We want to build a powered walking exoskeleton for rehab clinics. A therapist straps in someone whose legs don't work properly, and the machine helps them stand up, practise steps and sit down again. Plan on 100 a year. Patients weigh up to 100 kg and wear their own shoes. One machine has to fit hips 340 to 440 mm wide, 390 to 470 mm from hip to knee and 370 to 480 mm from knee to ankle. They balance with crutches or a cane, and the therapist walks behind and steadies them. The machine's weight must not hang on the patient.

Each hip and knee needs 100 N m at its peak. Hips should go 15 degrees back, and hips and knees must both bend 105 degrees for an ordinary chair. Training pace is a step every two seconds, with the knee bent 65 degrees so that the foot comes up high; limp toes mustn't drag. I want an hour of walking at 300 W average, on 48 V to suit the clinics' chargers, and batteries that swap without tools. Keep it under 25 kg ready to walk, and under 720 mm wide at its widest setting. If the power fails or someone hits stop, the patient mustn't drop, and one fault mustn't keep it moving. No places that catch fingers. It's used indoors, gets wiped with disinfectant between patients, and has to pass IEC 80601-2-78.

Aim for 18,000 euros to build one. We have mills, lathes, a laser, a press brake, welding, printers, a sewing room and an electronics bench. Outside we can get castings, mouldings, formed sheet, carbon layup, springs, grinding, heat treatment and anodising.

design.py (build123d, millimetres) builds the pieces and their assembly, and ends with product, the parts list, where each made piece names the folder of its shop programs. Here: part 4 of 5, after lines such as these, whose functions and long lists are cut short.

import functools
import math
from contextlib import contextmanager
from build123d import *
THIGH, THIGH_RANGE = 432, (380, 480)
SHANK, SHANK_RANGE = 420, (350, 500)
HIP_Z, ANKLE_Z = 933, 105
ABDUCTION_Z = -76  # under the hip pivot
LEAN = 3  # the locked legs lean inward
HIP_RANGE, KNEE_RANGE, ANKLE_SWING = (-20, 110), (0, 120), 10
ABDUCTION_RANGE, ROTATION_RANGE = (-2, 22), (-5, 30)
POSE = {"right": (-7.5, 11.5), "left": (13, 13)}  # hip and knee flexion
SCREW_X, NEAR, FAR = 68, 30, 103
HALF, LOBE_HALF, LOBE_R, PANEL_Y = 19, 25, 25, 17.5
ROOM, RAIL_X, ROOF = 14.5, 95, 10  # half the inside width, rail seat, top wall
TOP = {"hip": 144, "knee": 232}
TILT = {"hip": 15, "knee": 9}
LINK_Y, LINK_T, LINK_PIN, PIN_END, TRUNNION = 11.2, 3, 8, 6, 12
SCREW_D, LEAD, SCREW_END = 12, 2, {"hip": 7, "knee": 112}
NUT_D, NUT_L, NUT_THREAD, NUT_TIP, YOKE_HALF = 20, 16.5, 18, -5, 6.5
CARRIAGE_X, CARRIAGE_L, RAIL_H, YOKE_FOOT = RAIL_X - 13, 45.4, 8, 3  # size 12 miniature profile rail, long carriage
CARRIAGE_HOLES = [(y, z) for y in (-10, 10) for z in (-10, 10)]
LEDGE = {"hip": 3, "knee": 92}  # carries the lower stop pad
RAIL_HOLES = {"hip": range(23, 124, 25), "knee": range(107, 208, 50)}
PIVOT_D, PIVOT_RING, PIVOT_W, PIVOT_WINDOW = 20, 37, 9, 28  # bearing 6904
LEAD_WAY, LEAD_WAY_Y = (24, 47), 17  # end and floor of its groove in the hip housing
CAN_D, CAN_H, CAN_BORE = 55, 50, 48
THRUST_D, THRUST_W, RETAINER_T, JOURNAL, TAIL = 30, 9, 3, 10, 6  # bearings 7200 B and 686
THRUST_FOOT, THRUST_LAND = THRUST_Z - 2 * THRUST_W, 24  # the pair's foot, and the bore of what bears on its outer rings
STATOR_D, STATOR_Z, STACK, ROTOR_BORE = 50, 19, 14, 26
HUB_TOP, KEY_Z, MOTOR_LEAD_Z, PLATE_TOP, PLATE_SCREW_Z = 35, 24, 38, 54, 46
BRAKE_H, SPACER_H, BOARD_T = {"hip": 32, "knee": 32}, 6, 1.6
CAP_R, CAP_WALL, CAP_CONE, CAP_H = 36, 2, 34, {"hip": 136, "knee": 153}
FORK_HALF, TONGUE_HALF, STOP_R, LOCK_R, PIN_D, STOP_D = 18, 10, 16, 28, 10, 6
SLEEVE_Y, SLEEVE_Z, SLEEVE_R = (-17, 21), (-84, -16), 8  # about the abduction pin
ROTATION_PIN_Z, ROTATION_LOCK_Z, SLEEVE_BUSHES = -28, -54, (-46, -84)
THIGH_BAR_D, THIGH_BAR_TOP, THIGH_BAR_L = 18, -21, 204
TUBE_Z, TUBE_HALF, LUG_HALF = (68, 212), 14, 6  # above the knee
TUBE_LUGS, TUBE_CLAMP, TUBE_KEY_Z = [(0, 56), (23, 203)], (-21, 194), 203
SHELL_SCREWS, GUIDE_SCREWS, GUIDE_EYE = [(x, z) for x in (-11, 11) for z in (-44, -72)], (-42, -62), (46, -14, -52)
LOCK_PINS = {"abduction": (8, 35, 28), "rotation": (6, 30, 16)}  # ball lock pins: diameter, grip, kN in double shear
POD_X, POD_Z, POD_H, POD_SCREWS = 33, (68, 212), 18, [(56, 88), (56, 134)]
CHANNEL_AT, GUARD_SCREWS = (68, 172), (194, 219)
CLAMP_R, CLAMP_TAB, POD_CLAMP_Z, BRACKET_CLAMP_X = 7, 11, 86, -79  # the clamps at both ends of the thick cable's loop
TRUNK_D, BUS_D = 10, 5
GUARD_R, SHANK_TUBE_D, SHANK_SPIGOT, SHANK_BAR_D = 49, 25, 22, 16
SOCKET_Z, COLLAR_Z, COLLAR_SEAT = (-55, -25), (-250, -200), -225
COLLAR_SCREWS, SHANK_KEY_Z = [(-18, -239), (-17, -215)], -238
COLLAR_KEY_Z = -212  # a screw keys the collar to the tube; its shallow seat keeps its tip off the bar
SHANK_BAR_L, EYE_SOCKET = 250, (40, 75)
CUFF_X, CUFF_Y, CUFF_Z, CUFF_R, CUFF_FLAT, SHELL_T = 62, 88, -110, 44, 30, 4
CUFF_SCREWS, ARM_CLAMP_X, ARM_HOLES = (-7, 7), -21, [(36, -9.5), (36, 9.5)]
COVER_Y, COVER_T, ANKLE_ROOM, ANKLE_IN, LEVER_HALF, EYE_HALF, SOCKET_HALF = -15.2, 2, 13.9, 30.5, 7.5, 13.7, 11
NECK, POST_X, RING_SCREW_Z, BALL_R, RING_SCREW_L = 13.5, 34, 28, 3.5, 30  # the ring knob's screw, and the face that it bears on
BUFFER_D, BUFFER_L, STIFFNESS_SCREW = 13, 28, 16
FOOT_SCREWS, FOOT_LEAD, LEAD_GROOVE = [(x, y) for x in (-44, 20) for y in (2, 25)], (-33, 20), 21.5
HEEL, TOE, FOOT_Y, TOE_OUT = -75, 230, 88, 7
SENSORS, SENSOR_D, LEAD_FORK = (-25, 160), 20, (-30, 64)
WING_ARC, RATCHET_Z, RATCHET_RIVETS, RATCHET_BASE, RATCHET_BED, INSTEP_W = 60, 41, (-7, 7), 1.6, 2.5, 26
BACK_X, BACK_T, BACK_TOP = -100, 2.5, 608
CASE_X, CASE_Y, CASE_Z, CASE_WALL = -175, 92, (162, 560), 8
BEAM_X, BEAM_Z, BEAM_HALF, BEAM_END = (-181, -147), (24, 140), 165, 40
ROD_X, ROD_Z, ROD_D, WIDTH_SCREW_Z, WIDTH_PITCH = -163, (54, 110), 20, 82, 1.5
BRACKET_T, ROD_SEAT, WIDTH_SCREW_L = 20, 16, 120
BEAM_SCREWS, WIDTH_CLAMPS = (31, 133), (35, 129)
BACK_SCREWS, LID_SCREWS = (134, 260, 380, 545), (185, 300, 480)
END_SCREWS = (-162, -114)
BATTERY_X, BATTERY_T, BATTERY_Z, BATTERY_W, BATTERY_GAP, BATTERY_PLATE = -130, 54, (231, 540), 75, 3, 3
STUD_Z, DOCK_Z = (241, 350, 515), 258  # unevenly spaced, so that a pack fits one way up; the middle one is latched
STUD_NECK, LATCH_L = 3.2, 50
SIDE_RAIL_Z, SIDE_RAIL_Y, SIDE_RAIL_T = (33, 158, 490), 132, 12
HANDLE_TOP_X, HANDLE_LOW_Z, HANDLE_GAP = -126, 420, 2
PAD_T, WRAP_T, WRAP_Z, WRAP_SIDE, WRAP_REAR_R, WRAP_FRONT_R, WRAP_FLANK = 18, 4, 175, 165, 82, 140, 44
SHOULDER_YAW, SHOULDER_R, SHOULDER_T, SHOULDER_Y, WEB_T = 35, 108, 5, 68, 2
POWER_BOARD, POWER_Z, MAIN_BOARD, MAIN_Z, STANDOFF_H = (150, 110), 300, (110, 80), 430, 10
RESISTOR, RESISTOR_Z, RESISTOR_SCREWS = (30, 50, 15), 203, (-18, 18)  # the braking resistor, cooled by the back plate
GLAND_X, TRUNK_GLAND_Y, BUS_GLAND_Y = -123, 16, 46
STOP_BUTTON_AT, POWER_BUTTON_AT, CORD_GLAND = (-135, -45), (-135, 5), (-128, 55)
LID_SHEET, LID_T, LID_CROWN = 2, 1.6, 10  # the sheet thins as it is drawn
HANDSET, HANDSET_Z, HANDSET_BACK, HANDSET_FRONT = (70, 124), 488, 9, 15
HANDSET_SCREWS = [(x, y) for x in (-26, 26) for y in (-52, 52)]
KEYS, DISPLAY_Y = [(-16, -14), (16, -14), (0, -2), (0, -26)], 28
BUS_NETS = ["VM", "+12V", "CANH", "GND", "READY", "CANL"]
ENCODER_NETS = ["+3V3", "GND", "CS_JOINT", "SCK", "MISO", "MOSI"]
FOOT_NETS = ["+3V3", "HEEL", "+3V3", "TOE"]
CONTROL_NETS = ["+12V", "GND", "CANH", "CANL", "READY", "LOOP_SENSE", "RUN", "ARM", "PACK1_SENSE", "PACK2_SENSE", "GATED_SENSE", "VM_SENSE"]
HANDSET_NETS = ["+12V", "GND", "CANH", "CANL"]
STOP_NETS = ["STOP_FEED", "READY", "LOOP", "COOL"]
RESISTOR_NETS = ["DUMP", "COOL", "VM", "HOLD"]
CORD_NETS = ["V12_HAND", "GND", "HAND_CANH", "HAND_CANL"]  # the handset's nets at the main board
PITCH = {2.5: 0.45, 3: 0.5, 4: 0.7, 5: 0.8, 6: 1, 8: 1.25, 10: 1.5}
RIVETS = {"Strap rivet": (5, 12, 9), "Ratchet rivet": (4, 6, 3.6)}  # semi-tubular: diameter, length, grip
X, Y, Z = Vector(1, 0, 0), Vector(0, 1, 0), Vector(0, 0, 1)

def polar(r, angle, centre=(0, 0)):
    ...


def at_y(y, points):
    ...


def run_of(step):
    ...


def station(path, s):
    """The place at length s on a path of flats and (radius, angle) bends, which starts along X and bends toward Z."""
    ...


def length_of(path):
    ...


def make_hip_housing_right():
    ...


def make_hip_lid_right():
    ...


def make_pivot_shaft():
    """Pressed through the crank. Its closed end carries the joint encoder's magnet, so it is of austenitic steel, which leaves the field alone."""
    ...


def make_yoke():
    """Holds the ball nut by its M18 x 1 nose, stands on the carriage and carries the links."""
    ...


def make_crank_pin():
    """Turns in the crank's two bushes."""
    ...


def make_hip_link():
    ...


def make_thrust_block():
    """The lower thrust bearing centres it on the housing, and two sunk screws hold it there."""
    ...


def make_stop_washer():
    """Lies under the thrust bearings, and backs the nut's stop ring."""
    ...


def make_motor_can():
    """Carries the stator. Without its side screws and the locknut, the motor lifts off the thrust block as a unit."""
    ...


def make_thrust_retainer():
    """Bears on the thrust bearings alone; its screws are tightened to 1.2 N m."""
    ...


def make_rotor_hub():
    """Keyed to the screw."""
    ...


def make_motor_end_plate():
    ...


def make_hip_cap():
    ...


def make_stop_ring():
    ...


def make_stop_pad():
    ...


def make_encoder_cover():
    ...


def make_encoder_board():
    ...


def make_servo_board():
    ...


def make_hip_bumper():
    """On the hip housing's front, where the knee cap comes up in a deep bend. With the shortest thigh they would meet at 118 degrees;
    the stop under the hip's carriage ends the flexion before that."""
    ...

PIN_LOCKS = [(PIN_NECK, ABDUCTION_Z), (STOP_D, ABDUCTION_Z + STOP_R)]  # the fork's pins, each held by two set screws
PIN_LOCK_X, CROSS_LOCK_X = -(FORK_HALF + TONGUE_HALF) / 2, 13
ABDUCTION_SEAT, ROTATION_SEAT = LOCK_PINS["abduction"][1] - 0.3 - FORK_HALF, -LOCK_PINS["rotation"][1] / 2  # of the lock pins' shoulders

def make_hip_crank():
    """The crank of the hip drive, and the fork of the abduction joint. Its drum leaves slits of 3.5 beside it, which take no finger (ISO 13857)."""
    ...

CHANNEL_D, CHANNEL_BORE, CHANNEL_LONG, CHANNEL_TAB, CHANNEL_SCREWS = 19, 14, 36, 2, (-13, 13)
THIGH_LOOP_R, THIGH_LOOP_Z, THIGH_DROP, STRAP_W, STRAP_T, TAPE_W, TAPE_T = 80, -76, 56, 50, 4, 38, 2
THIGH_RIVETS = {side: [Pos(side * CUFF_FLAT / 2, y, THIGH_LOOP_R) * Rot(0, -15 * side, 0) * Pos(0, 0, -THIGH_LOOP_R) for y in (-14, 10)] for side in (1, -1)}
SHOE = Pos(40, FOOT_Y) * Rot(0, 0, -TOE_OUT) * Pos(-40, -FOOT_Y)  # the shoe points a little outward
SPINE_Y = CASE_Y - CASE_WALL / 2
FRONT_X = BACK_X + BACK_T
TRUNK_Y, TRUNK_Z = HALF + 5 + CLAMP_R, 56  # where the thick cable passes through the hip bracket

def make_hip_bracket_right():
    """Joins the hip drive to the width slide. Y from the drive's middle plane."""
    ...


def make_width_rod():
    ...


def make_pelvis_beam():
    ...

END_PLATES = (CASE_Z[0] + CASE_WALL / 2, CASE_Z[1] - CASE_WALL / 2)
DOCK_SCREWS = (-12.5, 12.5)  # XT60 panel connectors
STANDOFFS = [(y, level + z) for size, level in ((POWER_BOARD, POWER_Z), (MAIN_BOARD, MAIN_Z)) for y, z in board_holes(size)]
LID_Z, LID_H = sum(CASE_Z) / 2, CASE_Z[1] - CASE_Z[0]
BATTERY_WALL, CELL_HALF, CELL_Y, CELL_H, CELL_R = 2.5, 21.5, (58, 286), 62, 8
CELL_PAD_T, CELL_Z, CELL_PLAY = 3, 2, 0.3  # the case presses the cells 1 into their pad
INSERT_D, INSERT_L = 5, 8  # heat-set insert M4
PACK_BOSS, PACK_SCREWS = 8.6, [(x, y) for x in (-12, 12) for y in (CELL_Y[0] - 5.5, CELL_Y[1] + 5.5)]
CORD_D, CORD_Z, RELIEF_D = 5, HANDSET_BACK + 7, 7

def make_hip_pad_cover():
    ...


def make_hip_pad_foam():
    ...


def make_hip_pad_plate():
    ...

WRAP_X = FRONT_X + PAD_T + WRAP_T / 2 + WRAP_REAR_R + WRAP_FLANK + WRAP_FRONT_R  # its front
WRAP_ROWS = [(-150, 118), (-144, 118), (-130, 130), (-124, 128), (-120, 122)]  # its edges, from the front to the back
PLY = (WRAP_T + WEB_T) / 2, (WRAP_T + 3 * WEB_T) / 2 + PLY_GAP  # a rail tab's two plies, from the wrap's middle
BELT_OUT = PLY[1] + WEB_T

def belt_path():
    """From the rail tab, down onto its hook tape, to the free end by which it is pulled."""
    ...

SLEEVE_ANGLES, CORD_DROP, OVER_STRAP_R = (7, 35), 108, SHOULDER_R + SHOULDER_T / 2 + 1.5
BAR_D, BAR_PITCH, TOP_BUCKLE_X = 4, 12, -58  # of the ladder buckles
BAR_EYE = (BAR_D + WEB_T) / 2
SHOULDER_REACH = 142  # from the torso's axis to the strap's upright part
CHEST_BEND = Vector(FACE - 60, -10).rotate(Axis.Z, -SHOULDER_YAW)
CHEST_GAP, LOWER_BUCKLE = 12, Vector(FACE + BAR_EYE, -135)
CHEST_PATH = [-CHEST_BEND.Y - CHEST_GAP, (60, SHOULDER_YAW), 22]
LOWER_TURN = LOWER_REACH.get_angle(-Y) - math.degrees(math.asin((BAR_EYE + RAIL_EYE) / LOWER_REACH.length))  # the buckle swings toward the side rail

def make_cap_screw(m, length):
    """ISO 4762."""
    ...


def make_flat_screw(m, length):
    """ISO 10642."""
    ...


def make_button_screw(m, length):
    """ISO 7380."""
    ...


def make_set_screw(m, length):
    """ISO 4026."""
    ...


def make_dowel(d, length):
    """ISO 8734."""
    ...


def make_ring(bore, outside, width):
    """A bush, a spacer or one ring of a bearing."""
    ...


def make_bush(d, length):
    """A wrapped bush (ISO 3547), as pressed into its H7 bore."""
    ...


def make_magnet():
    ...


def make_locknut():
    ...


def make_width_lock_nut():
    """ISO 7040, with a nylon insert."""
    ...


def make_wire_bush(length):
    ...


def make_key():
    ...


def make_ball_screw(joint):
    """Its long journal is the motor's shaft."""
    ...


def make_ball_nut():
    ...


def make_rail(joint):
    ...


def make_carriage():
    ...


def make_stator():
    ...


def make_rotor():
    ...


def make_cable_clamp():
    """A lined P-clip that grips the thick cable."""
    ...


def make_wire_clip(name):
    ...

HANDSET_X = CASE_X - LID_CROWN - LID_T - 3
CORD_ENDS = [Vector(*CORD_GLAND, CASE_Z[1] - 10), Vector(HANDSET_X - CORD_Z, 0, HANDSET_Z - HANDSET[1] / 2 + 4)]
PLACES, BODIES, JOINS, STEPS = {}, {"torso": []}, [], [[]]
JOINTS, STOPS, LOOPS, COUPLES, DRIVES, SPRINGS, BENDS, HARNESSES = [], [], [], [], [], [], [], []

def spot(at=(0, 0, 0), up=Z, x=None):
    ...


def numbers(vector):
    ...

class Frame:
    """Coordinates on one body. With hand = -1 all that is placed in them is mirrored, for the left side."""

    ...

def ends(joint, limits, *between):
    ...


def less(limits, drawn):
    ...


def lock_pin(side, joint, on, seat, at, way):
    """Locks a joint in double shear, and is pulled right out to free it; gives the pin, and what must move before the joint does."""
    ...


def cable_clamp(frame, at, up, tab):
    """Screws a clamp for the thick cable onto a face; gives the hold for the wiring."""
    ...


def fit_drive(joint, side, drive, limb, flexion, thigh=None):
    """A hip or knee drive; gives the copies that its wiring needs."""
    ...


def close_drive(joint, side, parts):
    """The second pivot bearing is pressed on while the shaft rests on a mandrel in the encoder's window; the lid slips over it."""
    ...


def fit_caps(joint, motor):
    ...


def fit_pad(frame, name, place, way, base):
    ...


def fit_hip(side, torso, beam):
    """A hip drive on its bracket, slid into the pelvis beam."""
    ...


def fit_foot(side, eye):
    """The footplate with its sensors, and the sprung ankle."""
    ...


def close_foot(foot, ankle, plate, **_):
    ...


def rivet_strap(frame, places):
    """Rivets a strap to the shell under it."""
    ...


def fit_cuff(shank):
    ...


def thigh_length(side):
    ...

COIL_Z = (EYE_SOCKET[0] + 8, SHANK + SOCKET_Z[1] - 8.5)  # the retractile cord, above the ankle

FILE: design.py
def fit_leg(side, hip):
    """Thigh, knee drive, shank and foot, built up from the knee and pinned into the hip's fork."""
    flexion, length, fork = POSE[side][1], thigh_length(side), hip["limb"]
    knuckle = fork.at(Pos(0, 0, ABDUCTION_Z) * Rot(LEAN, 0, 0), side + " knuckle")
    upper, thigh = knuckle.at(body=side + " thigh bar"), knuckle.at(Pos(0, 0, -length - ABDUCTION_Z), side + " thigh")
    shank = thigh.at(Rot(0, flexion, 0), side + " shank")
    eye = shank.at(Pos(0, 0, -SHANK), side + " shank bar")
    with knuckle.group(side + " leg", -Z):
        knee = fit_drive("knee", side, thigh.at(Rot(0, TILT["knee"], 0)), shank, flexion, thigh)
        with shank.group(side + " shank", -Z, 35):
            tube = shank.put("Shank tube", Rot(0, 0, 90), join=(knee["crank"], "glue"))
            shank.put("Cuff arm", Pos(0, 0, CUFF_Z), -Z, 140, (tube, "clamp"), "XY")
            shank.screws("Cap screw M5x18", [(ARM_CLAMP_X, -9, CUFF_Z + z) for z in (-8, 8)], -Y)
            collar = shank.put(f"Shank collar {side}", way=-Z, travel=30, join=(tube, "clamp"))
            shin_bar = eye.put("Shank bar", way=-Z, travel=130, over="YZ")
            shin_key = shank.screws("Set screw M4x8", [(0, SHANK_BAR_D / 2 + 6.3, SHANK_KEY_Z)], Y)
            shank.screws("Flat screw M4x6", [(0, SHANK_BAR_D / 2 + 6.3, COLLAR_KEY_Z)], Y)
            shank.screws("Cap screw M4x20", at_y(-9, COLLAR_SCREWS), -Y)
            cord = [shank.add("Cord top plug", Pos(0, 0, COIL_Z[1] - SHANK), (tube, "press")), eye.add("Cord foot plug", Pos(0, 0, EYE_SOCKET[0]), (shin_bar, "press")), eye.add("Retractile cord", Pos(0, 0, COIL_Z[0]))]
            shank.step(cord, Z, SHANK)  # its small plug first, drawn down by its leads while both ends of the shank are open
            SPRINGS.append({"copy": cord[2], "from": [eye.body, eye.point(0, 0, COIL_Z[0])], "to": [shank.body, eye.point(0, 0, COIL_Z[1])]})
            with eye.group(side + " foot", -Z, 40):
                foot = fit_foot(side, eye)
            JOINS.append([shin_bar, foot["eye"], "glue"])
            eye.screws("Flat screw M4x6", [(0, SOCKET_HALF, EYE_SOCKET[0] + 18)], Y)
        shank.screws("Flat screw M4x6", [(0, 14, -42)], Y)
        close_drive("knee", side, knee)
        with knuckle.group(side + " knuckle", Z, 100):
            sleeve = knuckle.put(f"Knuckle {side}")
            for way in (X, -X):
                knuckle.put("Bush 10x6", spot(way * (TONGUE_HALF - 6.4), way), way, 10, (sleeve, "press"))
            for z in SLEEVE_BUSHES:
                knuckle.put("Bush 18x10", Pos(0, 0, z), -Z, 55, (sleeve, "press"))
            bar = upper.put(f"Thigh bar {side}", way=-Z, travel=70)
            cross = knuckle.put("Dowel 6x36", spot((-FORK_HALF, 0, ROTATION_PIN_Z), X), X, 40, (sleeve, "press"))
            knuckle.screws("Set screw M4x12", [(CROSS_LOCK_X, -STOP_D / 2 - 12, ROTATION_PIN_Z)], -Y)
            turn_lock, turn_free = lock_pin(side, "rotation", knuckle, sleeve, (0, ROTATION_SEAT, ROTATION_LOCK_Z), -Y)
            guide = knuckle.put("Cable guide", Pos(0, 0, GUIDE_EYE[2]), X, 10, over="XY")
            knuckle.screws("Button screw M3x8", [(FORK_HALF + 4, 2, z) for z in GUIDE_SCREWS], X)
            shell = knuckle.put("Thigh shell", spot((0, SLEEVE_Y[1] + SHELL_T / 2, THIGH_LOOP_Z), Y, -X), Y, 10, over="YZ")
            knuckle.screws("Flat screw M4x14", at_y(SLEEVE_Y[1] + SHELL_T, SHELL_SCREWS), Y)
        key = thigh.screws("Set screw M6x8", [(0, THIGH_BAR_D / 2 + 5.7, TUBE_KEY_Z)], Y)
        thigh.screws("Cap screw M5x12", at_y(-LUG_HALF, [TUBE_CLAMP]), -Y)
    fork.put("Abduction pin", spot((0, 0, ABDUCTION_Z), X), -X, 40, (hip["crank"], "press"))
    stop = fork.put("Dowel 6x36", spot((-FORK_HALF, 0, ABDUCTION_Z + STOP_R), X), -X, 40, (hip["crank"], "press"))
    for way in (Y, -Y):
        fork.put("Set screw M4x4", [spot(Vector(PIN_LOCK_X, 0, z) + way * (d / 2 + 4), way) for d, z in PIN_LOCKS], way, 10)
    side_lock, side_free = lock_pin(side, "abduction", fork, hip["crank"], (ABDUCTION_SEAT, 0, ABDUCTION_Z + LOCK_R), X)
    fork.joint(side + " abduction", "hinge", knuckle, -X, (0, 0, ABDUCTION_Z), range=list(ABDUCTION_RANGE), after=side_free, holds_by=[side_lock, sleeve])
    knuckle.joint(side + " rotation", "hinge", upper, -Z, (0, 0, ROTATION_LOCK_Z), range=list(ROTATION_RANGE), after=turn_free, holds_by=[turn_lock, bar])
    thigh.at(body=upper.body).joint(side + " thigh length", "slide", thigh, -Z, (0, 0, TUBE_KEY_Z), range=less(THIGH_RANGE, length), holds_by=[knee["tube"], bar])
    thigh.joint(side + " knee", "hinge", shank, Y, range=less(KNEE_RANGE, flexion))
    shank.joint(side + " shank length", "slide", eye, -Z, (0, 0, SHANK_KEY_Z), range=less(SHANK_RANGE, SHANK), holds_by=[collar, shin_bar])
    ends(side + " abduction", ABDUCTION_RANGE, sleeve, stop)
    ends(side + " rotation", ROTATION_RANGE, bar, cross)
    ends(side + " thigh length", less(THIGH_RANGE, length), bar, key)
    ends(side + " shank length", less(SHANK_RANGE, SHANK), shin_bar, shin_key)
    return dict(knee=knee, foot=foot, knuckle=knuckle, thigh=thigh, shank=shank, eye=eye, guide=guide, shell=shell, cord=cord)


def close_leg(side, leg):
    """Covers, cuffs and straps, once the cables are in."""
    knee, thigh = leg["knee"], leg["thigh"]
    leg["clamp"] = cable_clamp(thigh, (POD_X, -HALF, POD_CLAMP_Z), -Y, X)
    leg["channel"] = thigh.put("Cable channel", spot((CHANNEL_AT[0], -HALF, CHANNEL_AT[1]), -Y, X), -Y, 20)
    thigh.put(f"Pod {side}", way=-Y, travel=25)
    thigh.screws("Button screw M3x6", [*at_y(-HALF - 3, POD_SCREWS), *[(CHANNEL_AT[0] + x, -HALF - CHANNEL_TAB, CHANNEL_AT[1]) for x in CHANNEL_SCREWS]], -Y)
    fit_caps("knee", knee["motor"])
    knee["drive"].put("Knee guard", way=X, travel=25)
    knee["drive"].screws("Button screw M3x8", [(FAR + 2, 0, z) for z in GUARD_SCREWS], X)
    knee["drive"].put("Knee strip", spot((FAR, 2, 123), X, Z), X, 10, (knee["housing"], "glue"))
    loop = leg["knuckle"].at(Pos(0, SLEEVE_Y[1] + SHELL_T + STRAP_T / 2, THIGH_LOOP_Z))
    tongue = loop.put(f"Thigh tongue {side}", spot(up=Y, x=X), Y, 30)
    tape = loop.put(f"Thigh tape {side}", spot((0, 2 * THIGH_LOOP_R + (STRAP_T + TAPE_T) / 2, 0), -Y, X), join=(tongue, "sew"), in_place="wound")
    loop.put(f"Thigh strap {side}", spot(up=Y, x=-X), join=(tongue, tape, "sew"), in_place="wound")
    for places in THIGH_RIVETS.values():
        rivet_strap(loop, [spot(up=Y, x=-X) * place for place in places])
    fit_cuff(leg["shank"])
    close_foot(**leg["foot"])


def rearward(x, z):
    return spot((x, 0, z), -X, -Y)


def fit_case(torso, sides):
    """Spines, floor, roof and back plate, with the boards and switches."""
    parts = {}
    for side, frame in sides.items():
        with frame.group(side + " spine", X, 20):
            frame.put(f"Spine {side}")
            parts[side + " dock"] = frame.put("Battery socket", spot((BATTERY_X, CASE_WALL - CASE_Y, DOCK_Z), -Y, X * frame.hand), Y, 15)
            frame.screws("Button screw M2.5x8", [(BATTERY_X + x, CASE_WALL - CASE_Y + 3, DOCK_Z) for x in DOCK_SCREWS], Y)
    torso.screws("Cap screw M5x40", [(BEAM_X[0] + 6, y, z) for y in (-SPINE_Y, SPINE_Y) for z in BEAM_SCREWS], -X)
    torso.put("Case floor", Pos(0, 0, END_PLATES[0]), -X, 80)
    torso.put("Case roof", Pos(0, 0, END_PLATES[1]), Z, 15)
    for side, frame in sides.items():
        frame.screws("Flat screw M3x16", [(x, -CASE_Y, z) for x in END_SCREWS for z in END_PLATES], -Y)
        parts[side + " trunk"] = frame.put("Gland M16", spot((GLAND_X, -TRUNK_GLAND_Y, CASE_Z[0]), -Z), -Z, 12)
        parts[side + " bus"] = frame.put("Gland M12", spot((GLAND_X, -BUS_GLAND_Y, CASE_Z[0]), -Z), -Z, 12)
    parts["stop"] = torso.put("Stop button", Pos(*STOP_BUTTON_AT, CASE_Z[1]), Z, 35)
    parts["switch"] = torso.put("Power button", Pos(*POWER_BUTTON_AT, CASE_Z[1]), Z, 35)
    parts["cord gland"] = torso.put("Gland M12", Pos(*CORD_GLAND, CASE_Z[1]), Z, 12)
    with torso.group("back plate", X, 20):
        parts["plate"] = torso.put("Back plate")
        torso.put("Standoff", [spot((FRONT_X, *p), -X) for p in STANDOFFS], X, 12, (parts["plate"], "press"))
        parts["resistor"] = torso.put("Braking resistor", rearward(BACK_X, RESISTOR_Z), -X, 10)
        torso.screws("Flat screw M3x10", [(FRONT_X, 0, RESISTOR_Z + z) for z in RESISTOR_SCREWS], X)
    torso.screws("Button screw M4x10", [(FRONT_X, y, z) for y in (-SPINE_Y, SPINE_Y) for z in BACK_SCREWS], X)
    parts["power"] = torso.put("Power board", rearward(FRONT_X - STANDOFF_H, POWER_Z), -X, 80)
    parts["main"] = torso.put("Main board", rearward(FRONT_X - STANDOFF_H, MAIN_Z), -X, 80)
    torso.screws("Cap screw M3x6", [(FRONT_X - STANDOFF_H - BOARD_T, *p) for p in STANDOFFS], -X)
    return parts


def fit_battery(side, torso):
    """Both packs are the same: the left one and its socket are turned half round, so that either pack fits either bay."""
    pack = torso.at(spot((BATTERY_X, -CASE_Y - BATTERY_GAP - BATTERY_PLATE, BATTERY_Z[0]), -Y, X * torso.hand), hand=torso.hand)
    studs, dock = [(0, z - BATTERY_Z[0]) for z in STUD_Z], DOCK_Z - BATTERY_Z[0]
    with pack.group(side + " battery", Z, 15):
        plate = pack.put("Battery plate")
        pack.put("Battery stud", [spot((*p, -BATTERY_PLATE), -Z) for p in studs], -Z, 10)
        pack.screws("Flat screw M4x8", [(*p, 0) for p in studs], Z)
        plug = pack.put("Battery plug", spot((0, dock, 0), -Z, X), Z, 15)
        pack.screws("Button screw M2.5x6", [(x, dock, 3) for x in DOCK_SCREWS], Z)
        pack.put("Cell pad", way=Z, travel=10, join=(plate, "glue"))
        cells = pack.put("Cell block", Pos(0, 0, CELL_Z), Z, 10)
        with pack.group(side + " battery case", Z, 70):
            case = pack.put("Battery case")
            pack.put("Insert", [spot((*p, 0), -Z) for p in PACK_SCREWS], -Z, 10, (case, "press"))
        pack.screws("Button screw M4x10", [(*p, -BATTERY_PLATE) for p in PACK_SCREWS], -Z)
    torso.put("Latch screw", spot((BATTERY_X - STUD_NECK - LATCH_L, -SPINE_Y, STUD_Z[1]), -X), -X, 16)
    return dict(pack=pack, plug=plug, cells=cells)


def fit_handset(torso, lid, cord):
    hand = torso.at(rearward(HANDSET_X, HANDSET_Z))
    cradle, top = hand.put("Cradle", way=Z, travel=30, join=(lid, "glue")), HANDSET_BACK + BOARD_T
    with hand.group("handset", Y, 80):
        hand.put("Handset back", join=(cradle, "rests"))
        board = hand.put("Handset board", Pos(0, 0, HANDSET_BACK), Z, 10)
        hand.put("Handset key", [Pos(*p, top) for p in KEYS], Z, 10, (board, "solder"))
        hand.put("Display", Pos(0, DISPLAY_Y, top), Z, 10, (board, "solder"))
        front = hand.put("Handset front", way=Z, travel=25)
        JOINS.append([hand.put("Strain relief", spot((0, -HANDSET[1] / 2, CORD_Z), Y), -Y, 10, (front, "snap")), cord, "clamp"])
        hand.screws("Tapping screw", [(*p, 5) for p in HANDSET_SCREWS], -Z)
    return dict(board=board, cord=cord)


BACK_PAD_Z, LUMBAR_PAD_Z, BELT_Z, CHEST_Z, LOWER_Z = 308, -16, (95, 212), 484, 350


def fit_harness(torso, sides, plate):
    """Pads, torso wrap and shoulder straps."""
    pads = [fit_pad(torso, name, spot((FRONT_X, 0, z), X, Y), X, plate) for name, z in (("Back", BACK_PAD_Z), ("Lumbar", LUMBAR_PAD_Z))]
    rail_x, flank_x, top, chest = FRONT_X + SIDE_RAIL_T / 2, WRAP_X - WRAP_FRONT_R, BACK_TOP, []
    for frame in sides.values():
        frame.put("Side rail", Pos(rail_x, 0, 0), X, 30, over="YZ")
    torso.screws("Cap screw M4x22", [(FRONT_X + SIDE_RAIL_T, y, z) for y in (-SPINE_Y, SPINE_Y) for z in SIDE_RAIL_Z], X)
    wrap = torso.put("Torso wrap", rearward(WRAP_X, WRAP_Z), join=(pads[0], "sew"), in_place="wound")
    torso.put("Wrap tape", rearward(WRAP_X - (WRAP_T + TAPE_T) / 2, WRAP_Z + sum(WRAP_ROWS[0]) / 2), join=(wrap, "sew"), in_place="wound")
    for side, frame in sides.items():
        sewn = lambda name, place, *to, on=frame: on.put(name, place, join=(*to, "sew"), in_place="threaded")
        for z in BELT_Z:
            tab = sewn("Rail tab", spot((flank_x, -WRAP_SIDE - PLY[1], z), Y, -X), wrap)
            start, path = spot((flank_x - WRAP_FLANK, -WRAP_SIDE - BELT_OUT, z), Y, X), belt_path()[2:]
            tape = sewn("Pull tape", start * station(path, length_of(path[:-1])) * Pos(0, 0, (WEB_T + TAPE_T) / 2), wrap)
            sewn("Wrap strap", start, tab, tape)
        yawed = frame.at(Rot(0, 0, -SHOULDER_YAW))
        crest, under_bar = SHOULDER_REACH - SHOULDER_R, Pos(0, 0, -BAR_EYE)
        upper, lower = spot((TOP_BUCKLE_X, -SHOULDER_Y, top + WEB_T / 2 + BAR_EYE), Z, -X), spot(LOWER_BUCKLE + Z * LOWER_Z, X, -Y)
        swung = lower * Rot(0, LOWER_TURN, 0)
        buckles = frame.put("Ladder buckle 32", upper, Z, 10), yawed.put("Ladder buckle 25", swung, -Y, 10)
        webbing = sewn("Top webbing", spot((BACK_X, -SHOULDER_Y, top - SHOULDER_T - WEB_T / 2), Z, -X))
        strap = sewn(f"Shoulder strap {side}", spot((crest - 30, 0, top - SHOULDER_T / 2), -Z, X), webbing, on=yawed)
        sewn("Top tab", upper * under_bar, strap, buckles[0])
        sewn("Lower tab", lower * under_bar, strap, buckles[1], on=yawed)
        sewn("Lower webbing", swung * Pos(BAR_PITCH, 0, 0) * under_bar, on=yawed)
        for name, angle, lead in zip(("sleeve", "cord"), SLEEVE_ANGLES, (1, 0.5)):
            sewn(f"Strap {name} {side}", spot((crest, 0, top + 1.5), -Z, X) * station([(OVER_STRAP_R, 90)], run_of((OVER_STRAP_R, angle))) * Pos(-lead, 0, 0), strap, on=yawed)
        start = spot((CHEST_BEND.X + 60, -CHEST_GAP, CHEST_Z), -X, -Y)
        chest.append(sewn("Chest strap", start, strap))
        frame.put("Strap slider", start * station(CHEST_PATH, length_of(CHEST_PATH)) * spot(Z * -WEB_T / 2, -Z, X), X, 10, (chest[-1], "sew"))
    torso.put("Chest buckle", spot((CHEST_BEND.X + 60 + WEB_T / 2, 0, CHEST_Z), X, Y), X, 10, (*chest, "sew"))


def put_together():
    torso = Frame(Pos(0, 0, HIP_Z), 1, "torso")
    sides = {"right": torso, "left": torso.at(hand=-1)}
    beam = torso.put("Pelvis beam")
    hips = {side: fit_hip(side, frame, beam) for side, frame in sides.items()}
    case = fit_case(torso, sides)
    legs = {side: fit_leg(side, hips[side]) for side in sides}
    for side in sides:
        close_leg(side, legs[side])
        wire_leg(side, sides[side], case, hips[side], legs[side])
    cord = torso.put("Handset cord", join=(case["cord gland"], "press"), in_place="threaded")
    lid = torso.put("Case lid", rearward(CASE_X, LID_Z), -X, 20)
    torso.screws("Button screw M3x8", [(CASE_X - LID_T, y, z) for y in (-SPINE_Y, SPINE_Y) for z in LID_SCREWS], -X)
    for side, frame in sides.items():
        wire_battery(side, **fit_battery(side, frame))
        frame.put("Handle spacer", spot((CASE_X, -SPINE_Y, HANDLE_LOW_Z), -X), -X, 15)
        frame.put("Handle", Pos(0, -SPINE_Y, 0), Vector(-1, 0, 1), 20)
        frame.screws("Cap screw M5x20", [(HANDLE_TOP_X, -SPINE_Y, CASE_Z[1] + 11)], Z)
        frame.screws("Cap screw M5x18", [(CASE_X - HANDLE_GAP - 9, -SPINE_Y, HANDLE_LOW_Z)], -X)
    fit_harness(torso, sides, case["plate"])
    wire_case(torso, sides, case, fit_handset(torso, lid, cord))


# ======================================================================== wiring
# Rails: VBAT, 48 V from two packs in parallel, 15 A each behind a 20 A blade fuse and diodes. The power button switches the 12 V converter (1 A),
#   which has its own fuse at each pack; +12V goes to every board through a resettable fuse for each cable, and each board makes its own 3.3 V.
#   VM is 48 V, behind four transistors and a 30 A relay, which closes only once a resistor has charged the drives. Each drive has a 6.3 A fuse,
#   draws 3 A at its rating and is limited to 6.3 A, or to half of that on one pack; a motor's phases carry 4.4 A, and 12.6 A for the seconds of a peak.
# The stop button has two contacts, and either cuts the drives. One feeds READY, which holds the relay, lets the bridges switch and keeps the
#   brakes open; without it every motor is shorted and slows at once, while the brakes drop against a 75 V clamp. The other closes LOOP,
#   which holds the transistors ahead of the relay; they break the current, and READY is shorted.
# LOOP also runs through a latch, which only ARM from the main board sets again, and through RUN, which the main processor or its watchdog drops.
# In braking, a comparator switches the 8.2 ohm resistor across VM between 58 and 56 V: 400 W at most, and 430 J for sitting down.
#   The resistor's thermal switch lies in LOOP.
# Each motor, thermistor, brake and joint encoder plugs into the servo board under its cap, which also carries the rotor's encoder.
#   The hip buses feed the hip boards; the leg trunks feed the leg boards, and these the knee boards; CAN runs in them as a twisted pair.
#   The heel and toe sensors reach the leg board through the coiled cord in the shank. The main board has the tilt sensor, and a second
#   CAN pair for the handset.
BUS_WIRES = {"VM": ("AWG20 flex red", 3), "+12V": ("AWG26 flex orange", 0.3), "GND": ("AWG20 flex black", 3), "READY": ("AWG26 flex white", 0.01)}
CAN_CORES = {"CANH": "yellow", "CANL": "green"}
COLOURS = ["red", "black", "yellow", "green", "white", "blue", "grey", "orange", "brown", "violet", "pink", "turquoise"]


def socket(board, ref, **more):
    return {"board": board, "ref": ref, **more}


def terminal(frame, on, by, at, out, row, pitch):
    return {"on": on, "by": by, "at": frame.point(at), "out": frame.way(out), "row": frame.way(row), "pitch": pitch}


def hold(frame, at, along, **by):
    return {**by, "at": frame.point(at), "along": frame.way(along)}


def led(frame, *points):
    return [frame.point(p) for p in points]


def straight(nets, size, amps=0.05, start="a", end="b"):
    """Wires from pin to like pin."""
    return [[net, f"{start}.{k}", f"{end}.{k}", f"{size} {colour}", amps] for k, (net, colour) in enumerate(zip(nets, COLOURS), 1)]


def fused(nets, way):
    """A plug's nets on the power board, where each way has fuses of its own."""
    return [{"VM": f"VM{way}", "+12V": f"V12_{way}"}.get(net, net) for net in nets]


def between(first, second):
    """The names of wires whose nets may differ at their two ends."""
    return [a if a == b else f"{a}>{b}" for a, b in zip(first, second)]


def bus(way=0):
    """Supply wires and the CAN pair, from a way of the power board or from a leg board."""
    pins, names = {net: k for k, net in enumerate(BUS_NETS, 1)}, dict(zip(BUS_NETS, between(fused(BUS_NETS, way) if way else BUS_NETS, BUS_NETS)))
    cores = [[net, str(pins[net]), str(pins[net]), colour, 0.05] for net, colour in CAN_CORES.items()]
    return {"wires": [[names[net], f"a.{pins[net]}", f"b.{pins[net]}", *wire] for net, wire in BUS_WIRES.items()],
            "cables": [{"kind": "2x0.14 twisted pair robot cable", "d": 2.2, "from": "a", "to": "b", "cores": cores}]}


def supply(net):
    return [["GND", "a.1", "b.1", "AWG14 silicone black", 15], [net, "a.2", "b.2", "AWG14 silicone red", 15]]


def harness(name, after, ends, runs, wires, **holds):
    HARNESSES.append({"name": name, "after": after, "ends": dict(zip("abc", ends)), "holds": holds, "runs": runs, **(wires if isinstance(wires, dict) else {"wires": wires})})


def wire_drive(side, joint, parts):
    """Motor, brake and joint encoder to the servo board."""
    name, drive, servo, clips = f"{side} {joint}", parts["drive"], parts["servo"], parts["clips"]
    motor, board, gap = Frame(parts["motor"].place, 1, drive.body), PLATE_TOP + BRAKE_H[joint] + SPACER_H, (CAN_D / 2 + CAP_R - CAP_WALL) / 2
    harness(name + " motor", servo, [terminal(motor, parts["stator"], "lead", (22, 0, STATOR_Z + STACK + 4.3), X, Y, 1.2), *[socket(servo, ref, fitted_in_place=True) for ref in ("J2", "J3")]],
            [["a", 36 + BRAKE_H[joint], *led(motor, (27, 0, 38.5), (gap, 0, 45)), "fork", 60, *led(motor, (26, -8, board + 24), (12, -19, board + 28)), "b"],
             ["fork", 30, *led(motor, (27, 6, board + 17)), "c"]],
            straight("UVW", "AWG20 PTFE", 4.4) + [["NTC", "a.4", "c.1", "AWG28 PTFE white", 0.01], ["GND", "a.5", "c.2", "AWG28 PTFE white", 0.01]], fork=hold(motor, (gap, 0, board + 6), Z))
    if joint == "hip":
        inside = [*led(drive, (1.5, 16, 32), (8, 14.5, 36.3)), "lower", 36, *led(drive, (25, 11, 51), (27, 4, 59)), "wall", 57, *led(drive, (44, -2, 78), (37, -8, 95)), "upper", 162, *led(parts["motor"], (-31, -6, -13), (-30, -6, 2), (-30, -6, board - 10))]
    else:
        thigh = drive.at(Rot(0, -TILT[joint], 0))
        inside = [*led(drive, (0, 13, 31.5)), *led(thigh, (9, 3, 35), (28, 1, 48)), "lower", 64, *led(thigh, (38, 1, 90)), "wall", 92, *led(thigh, (58, 5, 175)), "upper", 150, *led(parts["motor"], (-30, 6, 2), (-30, 6, board - 10))]
    harness(name + " brake", servo, [terminal(motor, parts["brake"], "lead", (*polar(28, -14), board - 16), X, Y, 1.2), socket(servo, "J4")],
            [["a", 50, *led(motor, (30, -8, board), (27, -10, board + 16)), "b"]], straight(["VM", "BRAKE"], "AWG26 PTFE", 0.2))
    harness(name + " encoder", parts["encoder"], [socket(parts["encoder"], "J1", fitted_in_place=True), socket(servo, "J5")],
            [{"via": ["a", 56 if joint == "hip" else 90, *led(drive, (0, LOBE_HALF + 5, 23), (0, LOBE_HALF - 2, 31)), *inside, *led(motor, (-27, 8, board + 17)), "b"], "cover": "twisted"}],
            straight(ENCODER_NETS, "AWG30 PTFE"), lower=clips["encoder"], upper=clips["top"], wall=clips["wall"])


def wire_foot(side, leg):
    """The force sensors' leads, above and below the coiled cord."""
    knee, foot, thigh, shank, eye = (leg[key] for key in ("knee", "foot", "thigh", "shank", "eye"))
    ankle, sole, shoe = foot["ankle"], foot["foot"], foot["foot"].at(SHOE)
    harness(side + " knee lead", f"@{side} shank", [socket(knee["leg board"], "J3", fitted_in_place=True), terminal(shank, leg["cord"][0], "lead", (0, 0, SOCKET_Z[1] - 0.5), Z, Y, 0.7)],
            [["a", 40, *led(thigh, (33, -4, 99)), "upper", 108, *led(thigh, (31, -4, 70), (18, -6, 42), (-8, -5, 28)), "lower", 34, *led(shank, (-11.7, -2, -11.7), (-3, -2, -17.5)), "b"]],
            straight(FOOT_NETS, "AWG30 flex"), upper=knee["clips"]["foot"], lower=knee["clips"]["crank"])
    sensors = [terminal(shoe, sensor, "solder", Vector(x, FOOT_Y, 2) + out * SENSOR_D / 2, out, Z.cross(out), 2.5) for sensor, x, out in zip(foot["sensors"], SENSORS, (-Y, -X))]
    harness(side + " foot lead", f"@{side} foot", [terminal(eye, leg["cord"][1], "lead", (0, 0, EYE_SOCKET[0]), -Z, Y, 0.7), *sensors],
            [["a", 104, *led(eye, (0, 0, 24), (-6, 0, 18.5)), *led(ankle, (-22, 1, 13), (-33, 9, -6), (-33, 17, -22)), "lower", 93, *led(ankle, (FOOT_LEAD[0], 16, -64)), *led(sole, (*FOOT_LEAD, 5), (-32, 32, 2)), "fork", 33, "b"],
             ["fork", 125, *led(shoe, (20, FOOT_Y, 2)), "arch", 82, "c"]],
            [[net, f"a.{k}", pin, "AWG30 flex " + colour, 0.01] for k, (net, pin, colour) in enumerate(zip(FOOT_NETS, ("b.1", "b.2", "c.1", "c.2"), COLOURS), 1)],
            lower=foot["clip"], fork=hold(sole, (-30.6, 55, 1.2), Y, by="tape", on=foot["plate"]), arch=hold(shoe, (70, FOOT_Y, 1.2), X, by="tape", on=foot["plate"]))


def wire_leg(side, torso, case, hip, leg):
    knee, thigh, slide, drive, power = leg["knee"], leg["thigh"], hip["frame"], hip["drive"], case["power"]
    hip_way, leg_way = (1, 2) if side == "right" else (4, 3)
    plug = lambda board, ref, **more: socket(board, ref, fitted_in_place=True, keyed="label", **more)
    down = lambda y: led(torso, (-150, -y, POWER_Z - 52), (-132, -y, CASE_Z[0] + 40))
    gland = lambda name, y, **more: hold(torso, (GLAND_X, -y, CASE_Z[0] - 12), Z, by=case[f"{side} {name}"], **more)
    taped = lambda parts: hold(parts["motor"], (-CAN_D / 2 - BUS_D / 2, 0, 34), Z, by="tape", on=parts["can"])
    for joint, parts in (("hip", hip), ("knee", knee)):
        wire_drive(side, joint, parts)
    harness(side + " hip bus", hip["clips"]["bus"]["by"], [plug(power, f"J{hip_way + 4}", after=power), plug(hip["servo"], "J1")],
            [{"via": ["a", 145, *down(BUS_GLAND_Y), "gland", 245, *led(torso, (-118, -60, 110), (-117, -90, 100), (-114, -130, 92)), *led(slide, (-116, 50, 66), (-104, 32, 66)), "pocket", 124,
                      *led(drive, (41, 20, 97), (39, 6, 104), (37.3, 0, 122)), *led(hip["motor"], (-30.7, 0, 2)), "can", 140, *led(hip["motor"], (-31, 0, 98), (-20, 0, 125), (2, 0, 127)), "b"], "cover": "braid"}],
            bus(hip_way), gland=gland("bus", BUS_GLAND_Y, after=power), pocket=hip["clips"]["bus"], can=taped(hip))
    through_channel = [(CHANNEL_AT[0], -HALF - CHANNEL_D / 2, CHANNEL_AT[1] + z) for z in (24, -24)]
    harness(side + " trunk", leg["channel"], [plug(power, f"J{leg_way + 4}"), plug(knee["leg board"], "J1")],
            [["a", 145, *down(TRUNK_GLAND_Y), "gland"],
             {"via": ["gland", 293, *led(torso, (-126, -30, 85), (-128, -88, 54), (-124, -145, 48)), *led(slide, (-108, TRUNK_Y + 10, TRUNK_Z - 2)), "bracket", 790,
                      *led(slide, (-40, TRUNK_Y, TRUNK_Z), (5, 28, 48), (52, 14, 5)), *led(leg["knuckle"], (56, -8, 10), *[Vector(GUIDE_EYE) + Z * z for z in (12, -12)]),
                      *led(thigh, *through_channel, (92, -28, 100), (120, -28, 36), (92, -30, -20), (45, -30, 10), (POD_X, -HALF - CLAMP_R, POD_Z[0] - 4)), "pod"], "cover": "conduit 7"},
             ["pod", 76, *led(thigh, (POD_X, -26, 125)), "b"]],
            bus(leg_way), gland=gland("trunk", TRUNK_GLAND_Y), bracket=hip["clamp"], pod=leg["clamp"])
    harness(side + " knee bus", knee["leg board"], [plug(knee["leg board"], "J2"), plug(knee["servo"], "J1")],
            [{"via": ["a", 80, *led(thigh, (38, -18, 168), (52, -4, 182)), "bay", 66, *led(knee["motor"], (-30.8, 0, 2)),
                      "can", 139, *led(knee["motor"], (-31, 0, 98), (-18, 0, 128), (2, 0, 128)), "b"], "cover": "braid"}],
            bus(), bay=knee["clips"]["bus"], can=taped(knee))
    wire_foot(side, leg)


def wire_battery(side, pack, plug, cells):
    dock = DOCK_Z - BATTERY_Z[0]
    harness(side + " battery", cells, [terminal(pack, cells, "lead", (0, CELL_Y[0], 24), -Y, X, 7.2), terminal(pack, plug, "solder", (0, dock, 6), Z, X, 7.2)],
            [["a", 46, *led(pack, (0, dock + 8, 22)), "b"]], supply("BAT"))


def wire_case(torso, sides, case, handset):
    power, main, top = case["power"], case["main"], CASE_Z[1] - 28
    for k, (side, frame) in enumerate(sides.items(), 1):
        harness(side + " battery dock", main, [terminal(frame, case[side + " dock"], "solder", (BATTERY_X, CASE_WALL + 6 - CASE_Y, DOCK_Z), Y, X * frame.hand, 7.2), socket(power, f"J{k}", keyed="label")],
                [["a", 90, *led(frame, (-138, -62, DOCK_Z + 8), (-152, -56, POWER_Z - 8)), "b"]], supply(f"BAT{k}"))
    for name, at, ref, y, nets in (("stop", STOP_BUTTON_AT, "J4", -62, STOP_NETS), ("switch", POWER_BUTTON_AT, "J3", 62, ["KEYED", "SWITCHED"])):
        harness(name + " button", main, [terminal(torso, case[name], "solder", (*at, top), -Z, Y, 12 / len(nets)), socket(power, ref)],
                [{"via": ["a", 135, "tape", 125, *led(torso, (-130, y * 0.6, POWER_Z + 62)), "b"], "cover": "twisted"}], straight(nets, "AWG24", 0.3),
                tape=hold(torso, (BACK_X - 1.5, y, MAIN_Z), Z, by="tape", on=case["plate"]))
    harness("control", main, [socket(power, "J9", keyed="label"), socket(main, "J1", keyed="label")], [["a", 85, *led(torso, (-136, -25, (POWER_Z + MAIN_Z) / 2 + 5)), "b"]], straight(between(fused(CONTROL_NETS, 5), CONTROL_NETS), "AWG26", 0.3))
    harness("resistor", main, [terminal(torso, case["resistor"], "lead", (BACK_X - 7, 0, RESISTOR_Z + RESISTOR[1] / 2), Z, Y, 3), socket(power, "J10")],
            [["a", 75, *led(torso, (-122, 0, POWER_Z - 58), (-142, 0, POWER_Z - 48)), "b"]],
            [[net, f"a.{k}", f"b.{k}", *(("AWG20 PTFE red", 2.5) if k % 2 else ("AWG26 PTFE white", 0.01))] for k, net in enumerate(RESISTOR_NETS, 1)])
    harness("cord, case end", handset["cord"], [terminal(torso, handset["cord"], "lead", CORD_ENDS[0], -Z, Y, 1), socket(main, "J2", fitted_in_place=True)],
            [["a", 110, *led(torso, (-134, 42, MAIN_Z + 50)), "b"]], straight(CORD_NETS, "AWG26"))
    harness("cord, handset end", handset["board"], [terminal(torso, handset["cord"], "lead", CORD_ENDS[1], Z, Y, 1), socket(handset["board"], "J1")], [["a", 17, "b"]], straight(HANDSET_NETS, "AWG26"))


# ======================================================================== the list of pieces
def handed(*names):
    return [f"{name} {side}" for name in names for side in POSE]


ANODISED, PLASTIC, NYLON = "#232325 anodised", "#2b2b2d plastic", "#1f1f21 fabric"
MADE = [  # material, finish, pieces
    ("aluminium 7075-T6", ANODISED, handed("Hip housing", "Hip lid", "Knee housing", "Knee lid", "Knee crank", "Knuckle", "Thigh tube", "Shank collar", "Ankle housing", "Ankle eye",
                                           "Footplate", "Hip bracket") + ["Hip crank", "Ankle lever", "Shank tube", "Cuff arm", "Pelvis beam"]),
    ("aluminium 6061-T6", ANODISED, handed("Spine") + ["Motor can", "Motor end plate", "Case floor", "Case roof", "Handle", "Side rail", "Back plate", "Ankle cover", "Battery plate", "Thigh shell"]),
    ("aluminium 5052-H32", ANODISED, ["Heel stop"]),
    ("aluminium 7075-T6", "aluminium", ["Rotor hub", "Thrust block", "Stop washer", "Ring knob", "Spring seat"]),
    ("alloy steel 42CrMo4", "blackened steel", handed("Thigh bar") + ["Shank bar", "Width rod", "Yoke", "Hip link", "Knee link", "Thrust retainer"]),  # bought quenched and tempered
    ("alloy steel 42CrMo4", "ground steel", ["Crank pin", "Abduction pin", "Ankle pin"]),
    ("stainless steel 303", "stainless steel", ["Battery stud", "Pivot shaft"]),
    ("spring steel", "blackened steel", ["Ankle spring"]),
    ("ABS", PLASTIC, ["Hip cap", "Knee cap", "Shin shell", "Hip pad plate", "Case lid", "Shoe wing"]),
    ("PETG", PLASTIC, handed("Pod") + ["Encoder cover", "Knee guard", "Hip bumper", "Cable guide", "Cable channel", "Handset back", "Handset front", "Cradle"]),
    ("PC-ABS V0", "#3c3c3f plastic", ["Battery case"]),
    ("rubber", "black rubber", ["Stop ring", "Stop pad", "Knee strip", "Tread", "Ankle block"]),
    ("rubber", "#5a2420 rubber", ["Sole"]),
    ("foam", "dark grey foam", ["Sensor layer", "Back pad foam", "Lumbar pad foam", "Hip pad foam", "Cell pad"]),
    ("fabric", NYLON, handed("Shoulder strap", "Strap sleeve", "Thigh strap", "Thigh tongue") + [
        "Back pad cover", "Lumbar pad cover", "Hip pad cover", "Torso wrap", "Wrap strap", "Rail tab", "Top webbing", "Lower webbing", "Chest strap", "Shin strap", "Shin pad", "Instep pad",
        "Top tab", "Lower tab"]),
    ("fabric", "#b3202c fabric", handed("Strap cord")),
    ("FR4", "green", ["Servo board", "Encoder board", "Leg board", "Power board", "Main board", "Handset board"]),
]
STANDARDS = {"Cap screw": "ISO4762", "Flat screw": "ISO10642", "Button screw": "ISO7380", "Cover screw": "ISO7380", "Set screw": "ISO4026", "Dowel": "ISO 8734"}


def folder(name):
    return name.lower().replace(" ", "_")


def thread(d, pitch, start, end, male=False):
    return {"male": male, "d": d, "pitch": pitch, "from": numbers(Vector(start)), "to": numbers(Vector(end))}


def made_piece(name, material, finish):
    taps = [thread(f["m"], f["pitch"], f["at"], f["at"] + f["way"] * f["thread"]) for f in globals()["make_" + folder(name)]().features if f["kind"] == "tap"]
    return {"folder": folder(name), "material": material, "finish": finish, **({"threads": taps} if taps else {})}


def unit(name, material, finish, grams, *threads, **more):
    return {"bought": name, "material": material, "finish": finish, "grams": grams, **({"threads": list(threads)} if threads else {}), **more}


def drive_units(joint):
    title, long, stroke = joint.title(), TOP[joint] - ROOF - 7 - LEDGE[joint], TOP[joint] + THRUST_FOOT - SCREW_END[joint]
    screw = f"ball screw and nut 12 x 2, thread {stroke} long, nut of four circuits with M18 x 1 nose, machined motor journal, 8.8 kN static"
    rail = f"profile rail and carriage miniature 12, long, {long} long, tapped from below, 5.88 kN static, 3.72 kN dynamic"
    return {
        title + " ball screw": unit(screw, "bearing steel", "bright steel", round(0.8 * stroke + 36), thread(SCREW_D, LEAD, (0, 0, THRUST_FOOT), (0, 0, THRUST_FOOT - stroke), True), thread(JOURNAL, 1, (0, 0, HUB_TOP - 3), (0, 0, CAN_H - 8), True)),
        title + " ball nut": unit(screw, "bearing steel", "grey steel", 33, thread(SCREW_D, LEAD, (0, 0, NUT_TIP), (0, 0, YOKE_HALF + NUT_L)), thread(NUT_THREAD, 1, (0, 0, YOKE_HALF), (0, 0, NUT_TIP), True)),
        title + " rail": unit(rail, "bearing steel", "ground steel", round(0.65 * long), *[thread(4, PITCH[4], (RAIL_X, 0, z), (RAIL_X - RAIL_H, 0, z)) for z in RAIL_HOLES[joint]]),
        title + " carriage": unit(rail, "bearing steel", "ground steel", 54, *[thread(3, PITCH[3], (CARRIAGE_X, *p), (CARRIAGE_X + 3.5, *p)) for p in CARRIAGE_HOLES]),
    }


MOTOR = "frameless torque motor 50 x 14, bore 26, 0.42 N m, 48 V, with thermistor"
BRAKE = "spring-applied brake 1.5 N m, 48 V 9 W, D bore 6, 56 x 32, flange"
THRUST = "angular contact ball bearing 7200 B, 10 x 30 x 9, 40 degrees, 3.35 kN static, matched for preload"
PIVOT = "full-complement ball bearing 6904, 20 x 37 x 9, sealed, C3, 5.4 kN static"

RETRACTILE = "retractile coiled cord 4 x AWG30 with moulded end plugs"
BUSHES = [(8, 10), (10, 6), (12, 3), (16, 6), (16, 15), (18, 10)]  # bore, length
BOUGHT = {
    **drive_units("hip"), **drive_units("knee"),
    "Stator": unit(MOTOR, "laminated silicon steel", "copper", 112), "Rotor": unit(MOTOR, "steel ring with neodymium magnets", "nickel", 49),
    "Brake body": unit(BRAKE, "mild steel S235", "zinc steel", 350), "Brake disc": unit(BRAKE, "steel", "dark grey", 25),
    "Thrust bearing outer ring": unit(THRUST, "bearing steel", "steel", 19), "Thrust bearing inner ring": unit(THRUST, "bearing steel", "steel", 11),
    "Pivot bearing outer ring": unit(PIVOT, "bearing steel", "steel", 28), "Pivot bearing inner ring": unit(PIVOT, "bearing steel", "steel", 11),
    "Tail bearing outer ring": {"bought": "BEARING 686"}, "Tail bearing inner ring": {"bought": "BEARING 686"},
    "Locknut": {"bought": "ISO4035 M10x1"}, "Encoder magnet": {"bought": "MAGNET 6x2.5"}, "Standoff": {"bought": "STANDOFF M3x10"}, "Tapping screw": {"bought": "TAPPING 2.9x13"},
    "Insert": {"bought": f"INSERT M4x{INSERT_L}"},
    "Key": unit("parallel key DIN 6885 A 3 x 3 x 10", "steel C45", "steel", 0.7),
    "Board spacer": unit("aluminium spacer 6 x 3.2 x 6", "aluminium", "aluminium", 0.4),
    "Ankle spacer": unit("aluminium spacer 10 x 5.3 x 6", "aluminium", "aluminium", 0.9), "Handle spacer": unit("aluminium spacer 8 x 5.3 x 2", "aluminium", ANODISED, 0.2),
    **{f"Bush {d}x{long}": unit(f"wrapped composite bush {d} x {d + 2} x {long}", "steel-backed bronze with PTFE", "bronze", round(0.023 * (d + 1) * long, 1)) for d, long in BUSHES},
    **{joint.title() + " lock pin": unit(f"self-locking ball lock pin {d} x {grip} with push button, 17-4 PH, {shear} kN in double shear", "hardened stainless steel", "bright steel", round(0.5 * d * d))
       for joint, (d, grip, shear) in LOCK_PINS.items()},
    "Ring screw": unit(f"ball-ended thrust screw M10 x {RING_SCREW_L}, flat-faced ball, 12.9", "hardened steel", "zinc steel", 14, thread(10, PITCH[10], (0, 0, RING_SCREW_L), (0, 0, 0), True)),
    "Stiffness screw": unit(f"set screw M{STIFFNESS_SCREW} x 1.5 x {STIFFNESS_SCREW}, flat point, with nylon locking patch", "steel", "blackened steel", 18,
                            thread(STIFFNESS_SCREW, 1.5, (0, 0, 0), (0, 0, -STIFFNESS_SCREW), True)),
    "Buffer": unit(f"polyurethane rubber buffer {BUFFER_D} x {BUFFER_L}, 80 Shore A, 85 N/mm", "polyurethane rubber", "#c8a03c rubber", 4.5),
    **{name: unit(f"hook and loop fastener, nylon fabric webbing {TAPE_W} mm, a pair", "fabric", NYLON, 4) for name in (*handed("Thigh tape"), "Shin tape")},
    "Wrap tape": unit("hook fastener tape, nylon fabric webbing 100 mm", "fabric", NYLON, 7), "Pull tape": unit(f"hook fastener tape, nylon fabric webbing {TAPE_W} mm", "fabric", NYLON, 1),
    **{name: unit(f"steel rivet {d} x {long} with oval head and hollow tip, rolled over", "zinc steel", "blackened steel", round(0.0062 * d * d * (long + 1), 1), set=True) for name, (d, long, _) in RIVETS.items()},
    "Rivet washer": unit("large or penny washer ISO7093 M5, 15 x 1, zinc steel", "mild steel", "blackened steel", 1.2),
    "Ratchet buckle": unit(f"ratchet buckle with release lever, for {INSTEP_W} mm ladder strap", "PA6-GF30", "black plastic", 16),
    "Strap catch": unit(f"pawl catch clip for {INSTEP_W} mm ladder strap", "PA6-GF30", "black plastic", 7),
    "Instep strap": unit(f"toothed ladder strap {INSTEP_W} x 265", "TPU", "black plastic", 15),
    "Width screw": unit(f"socket cap screw M10 x {WIDTH_SCREW_L}, fully threaded", "steel", "blackened steel", 75, thread(10, WIDTH_PITCH, (0, 0, 0), (0, 0, -WIDTH_SCREW_L), True)),
    "Width lock nut": {"bought": "ISO7040 M10", "finish": "blackened steel"},
    "Circlip": unit("shaft circlip DIN 471 20 x 1.2", "spring steel", "blackened steel", 1.3, flexible=True),
    "Force sensor": unit("force sensing resistor puck 20 x 4, 1 kN, with solder tabs", "stainless steel", "stainless steel", 6),
    "Retractile cord": unit(RETRACTILE, "TPU", "black rubber", 12), "Cord top plug": unit(RETRACTILE, "TPU", "black rubber", 2), "Cord foot plug": unit(RETRACTILE, "TPU", "black rubber", 1),
    "Gland M16": unit("cable gland M16 x 1.5 for 10 mm cable", "PA6", "black plastic", 7, thread(16, 1.5, (0, 0, 0), (0, 0, -8), True)),
    "Gland M12": unit("cable gland M12 x 1.5 for 5 mm cable", "PA6", "black plastic", 4, thread(12, 1.5, (0, 0, 0), (0, 0, -8), True)),
    "Lead clip": unit("adhesive wire clip for 2 mm", "PA6", "black plastic", 0.1), "Bus clip": unit("adhesive wire clip for 4.5 mm", "PA6", "black plastic", 0.3),
    "Short wire bush": unit("nylon grommet bush 8 x 2.5", "PA6", "black plastic", 0.1), "Long wire bush": unit("nylon grommet bush 8 x 10.5", "PA6", "black plastic", 0.1),
    "Hip wire bush": unit("nylon grommet bush 8 x 8", "PA6", "black plastic", 0.1),
    "Cable clamp": unit("rubber-lined P-clip 10", "steel", "black rubber", 4),
    "Strain relief": unit("snap-in cord grip clip with bend guard, for 5 mm cable, 7 mm hole", "TPE", "black rubber", 1),
    "Braking resistor": unit("aluminium-housed wire-wound braking resistor 8.2 ohm 50 W, 500 W for 5 s, with leads and NC thermal switch 90 C", "aluminium", "aluminium", 45,
                             *[thread(3, PITCH[3], (0, y, 0), (0, y, 8.5)) for y in RESISTOR_SCREWS]),
    "Stop button": unit("emergency stop button 16 mm, 30 mm head, twist release, 2 NC, positive opening, 60 V 1 A", "PA6", "red plastic", 20, thread(16, 1, (0, 0, 0), (0, 0, -10), True)),
    "Power button": unit("latching panel push button 16 mm, 60 V 2 A", "stainless steel", "stainless steel", 14, thread(16, 1, (0, 0, 0), (0, 0, -10), True)),
    "Battery socket": unit("XT60 panel connector, male, 30 A", "PA6", "black plastic", 7), "Battery plug": unit("XT60 panel connector, female, 30 A", "PA6", "black plastic", 7),
    "Cell block": unit("lithium-ion battery pack 13S1P 21700, 48 V 4.2 Ah, 15 A, with protection board, fuse and thermistor", "PVC", "blue plastic", 960),
    "Latch screw": unit(f"knurled thumb screw M4 x {LATCH_L}, with collar", "steel", "blackened steel", 11, thread(4, PITCH[4], (0, 0, 0), (0, 0, -LATCH_L), True)),
    "Display": unit("OLED display module 128 x 64, I2C, 3.3 V", "glass", "#16202a plastic", 9),
    "Handset key": unit("tact switch 6 x 6 with round cap", "PA6", "grey plastic", 1),
    "Handset cord": unit("coiled cable 4 x 0.14, 5 mm PUR", "TPU", "black rubber", 55),
    "Ladder buckle 25": unit("ladder-lock buckle 25 mm", "acetal (POM)", "black plastic", 5), "Ladder buckle 32": unit("ladder-lock buckle 32 mm", "acetal (POM)", "black plastic", 6),
    "Chest buckle": unit("side-release buckle 20 mm", "acetal (POM)", "black plastic", 8),
    "Strap slider": unit("sternum strap slider 20 mm", "acetal (POM)", "black plastic", 2),
}


def copies(name, part):
    return [place * part for place in PLACES[name]]


def pin(d, length):
    return unit(f"hardened dowel pin {d} m6 x {length}, steel, {STANDARDS['Dowel']}", "hardened steel, 60 HRC", "ground steel", round(0.0061 * d * d * length, 1))


def fasteners():
    kinds = [(name, *name.rsplit(" ", 1)) for name in PLACES if name.rsplit(" ", 1)[0] in STANDARDS]
    return {name: pin(*map(int, size.split("x"))) if kind == "Dowel" else {"bought": f"{STANDARDS[kind]} {size}", "finish": "steel" if name in ("Cover screw M2.5x8", "Cap screw M5x12") else "blackened steel"}
            for name, kind, size in kinds}


if __name__ == "__main__":
    put_together()
    assembly = Compound(children=[
        *copies("Pelvis beam", make_pelvis_beam()),  # Pelvis beam
        *copies("Hip housing right", make_hip_housing_right()),  # Hip housing right
        *copies("Pivot bearing outer ring", make_ring(25.5, PIVOT_RING, PIVOT_W)),  # Pivot bearing outer ring
        *copies("Pivot bearing inner ring", make_ring(PIVOT_D, 25, PIVOT_W)),  # Pivot bearing inner ring
        *copies("Stop pad", make_stop_pad()),  # Stop pad
        *copies("Lead clip", make_wire_clip("Lead clip")),  # Lead clip
        *copies("Hip rail", make_rail("hip")),  # Hip rail
        *copies("Hip carriage", make_carriage()),  # Hip carriage
        *copies("Yoke", make_yoke()),  # Yoke
        *copies("Cap screw M3x6", make_cap_screw(3, 6)),  # Cap screw M3x6
        *copies("Hip link", make_hip_link()),  # Hip link
        *copies("Bush 12x3", make_bush(TRUNNION, LINK_T)),  # Bush 12x3
        *copies("Crank pin", make_crank_pin()),  # Crank pin
        *copies("Hip crank", make_hip_crank()),  # Hip crank
        *copies("Pivot shaft", make_pivot_shaft()),  # Pivot shaft
        *copies("Set screw M4x12", make_set_screw(4, 12)),  # Set screw M4x12
        *copies("Encoder magnet", make_magnet()),  # Encoder magnet
        *copies("Bush 8x10", make_bush(LINK_PIN, 10)),  # Bush 8x10
        *copies("Flat screw M4x14", make_flat_screw(4, 14)),  # Flat screw M4x14
        *copies("Motor can", make_motor_can()),  # Motor can
        *copies("Thrust block", make_thrust_block()),  # Thrust block
        *copies("Thrust bearing outer ring", make_ring(20.2, THRUST_D, THRUST_W)),  # Thrust bearing outer ring
        *copies("Thrust bearing inner ring", make_ring(JOURNAL, 20, THRUST_W)),  # Thrust bearing inner ring
        *copies("Stop ring", make_stop_ring()),  # Stop ring
        *copies("Hip ball screw", make_ball_screw("hip")),  # Hip ball screw
        *copies("Hip ball nut", make_ball_nut()),  # Hip ball nut
        *copies("Thrust retainer", make_thrust_retainer()),  # Thrust retainer
        *copies("Flat screw M4x20", make_flat_screw(4, 20)),  # Flat screw M4x20
        *copies("Stop washer", make_stop_washer()),  # Stop washer
        *copies("Key", make_key()),  # Key
        *copies("Rotor hub", make_rotor_hub()),  # Rotor hub
        *copies("Stator", make_stator()),  # Stator
        *copies("Rotor", make_rotor()),  # Rotor
        *copies("Short wire bush", make_wire_bush(2.5)),  # Short wire bush
        *copies("Locknut", make_locknut()),  # Locknut
        *copies("Motor end plate", make_motor_end_plate()),  # Motor end plate
        *copies("Tail bearing outer ring", make_ring(8.6, 13, 5)),  # Tail bearing outer ring
        *copies("Tail bearing inner ring", make_ring(TAIL, 8.2, 5)),  # Tail bearing inner ring
        *copies("Button screw M3x8", make_button_screw(3, 8)),  # Button screw M3x8
        *copies("Board spacer", make_ring(3.2, 6, SPACER_H)),  # Board spacer
        *copies("Servo board", make_servo_board()),  # Servo board
        *copies("Cap screw M3x14", make_cap_screw(3, 14)),  # Cap screw M3x14
        *copies("Dowel 3x10", make_dowel(3, 10)),  # Dowel 3x10
        *copies("Long wire bush", make_wire_bush(LOBE_HALF - ROOM)),  # Long wire bush
        *copies("Hip wire bush", make_wire_bush(LOBE_HALF - LEAD_WAY_Y)),  # Hip wire bush
        *copies("Encoder board", make_encoder_board()),  # Encoder board
        *copies("Encoder cover", make_encoder_cover()),  # Encoder cover
        *copies("Button screw M2.5x12", make_button_screw(2.5, 12)),  # Button screw M2.5x12
        *copies("Hip bumper", make_hip_bumper()),  # Hip bumper
        *copies("Cap screw M6x16", make_cap_screw(6, 16)),  # Cap screw M6x16
        *copies("Cable clamp", make_cable_clamp()),  # Cable clamp
        *copies("Hip bracket right", make_hip_bracket_right()),  # Hip bracket right
        *copies("Cap screw M6x20", make_cap_screw(6, 20)),  # Cap screw M6x20
        *copies("Bus clip", make_wire_clip("Bus clip")),  # Bus clip
        *copies("Width rod", make_width_rod()),  # Width rod
        *copies("Flat screw M5x12", make_flat_screw(5, 12)),  # Flat screw M5x12
        *copies("Width screw", make_cap_screw(10, WIDTH_SCREW_L)),  # Width screw
        *copies("Width lock nut", make_width_lock_nut()),  # Width lock nut
        *copies("Hip lid right", make_hip_lid_right()),  # Hip lid right
        *copies("Flat screw M3x10", make_flat_screw(3, 10)),  # Flat screw M3x10
        *copies("Hip cap", make_hip_cap()),  # Hip cap
        *copies("Button screw M3x10", make_button_screw(3, 10)),  # Button screw M3x10
        *copies("Hip pad plate", make_hip_pad_plate()),  # Hip pad plate
        *copies("Hip pad foam", make_hip_pad_foam()),  # Hip pad foam
        *copies("Hip pad cover", make_hip_pad_cover()),  # Hip pad cover
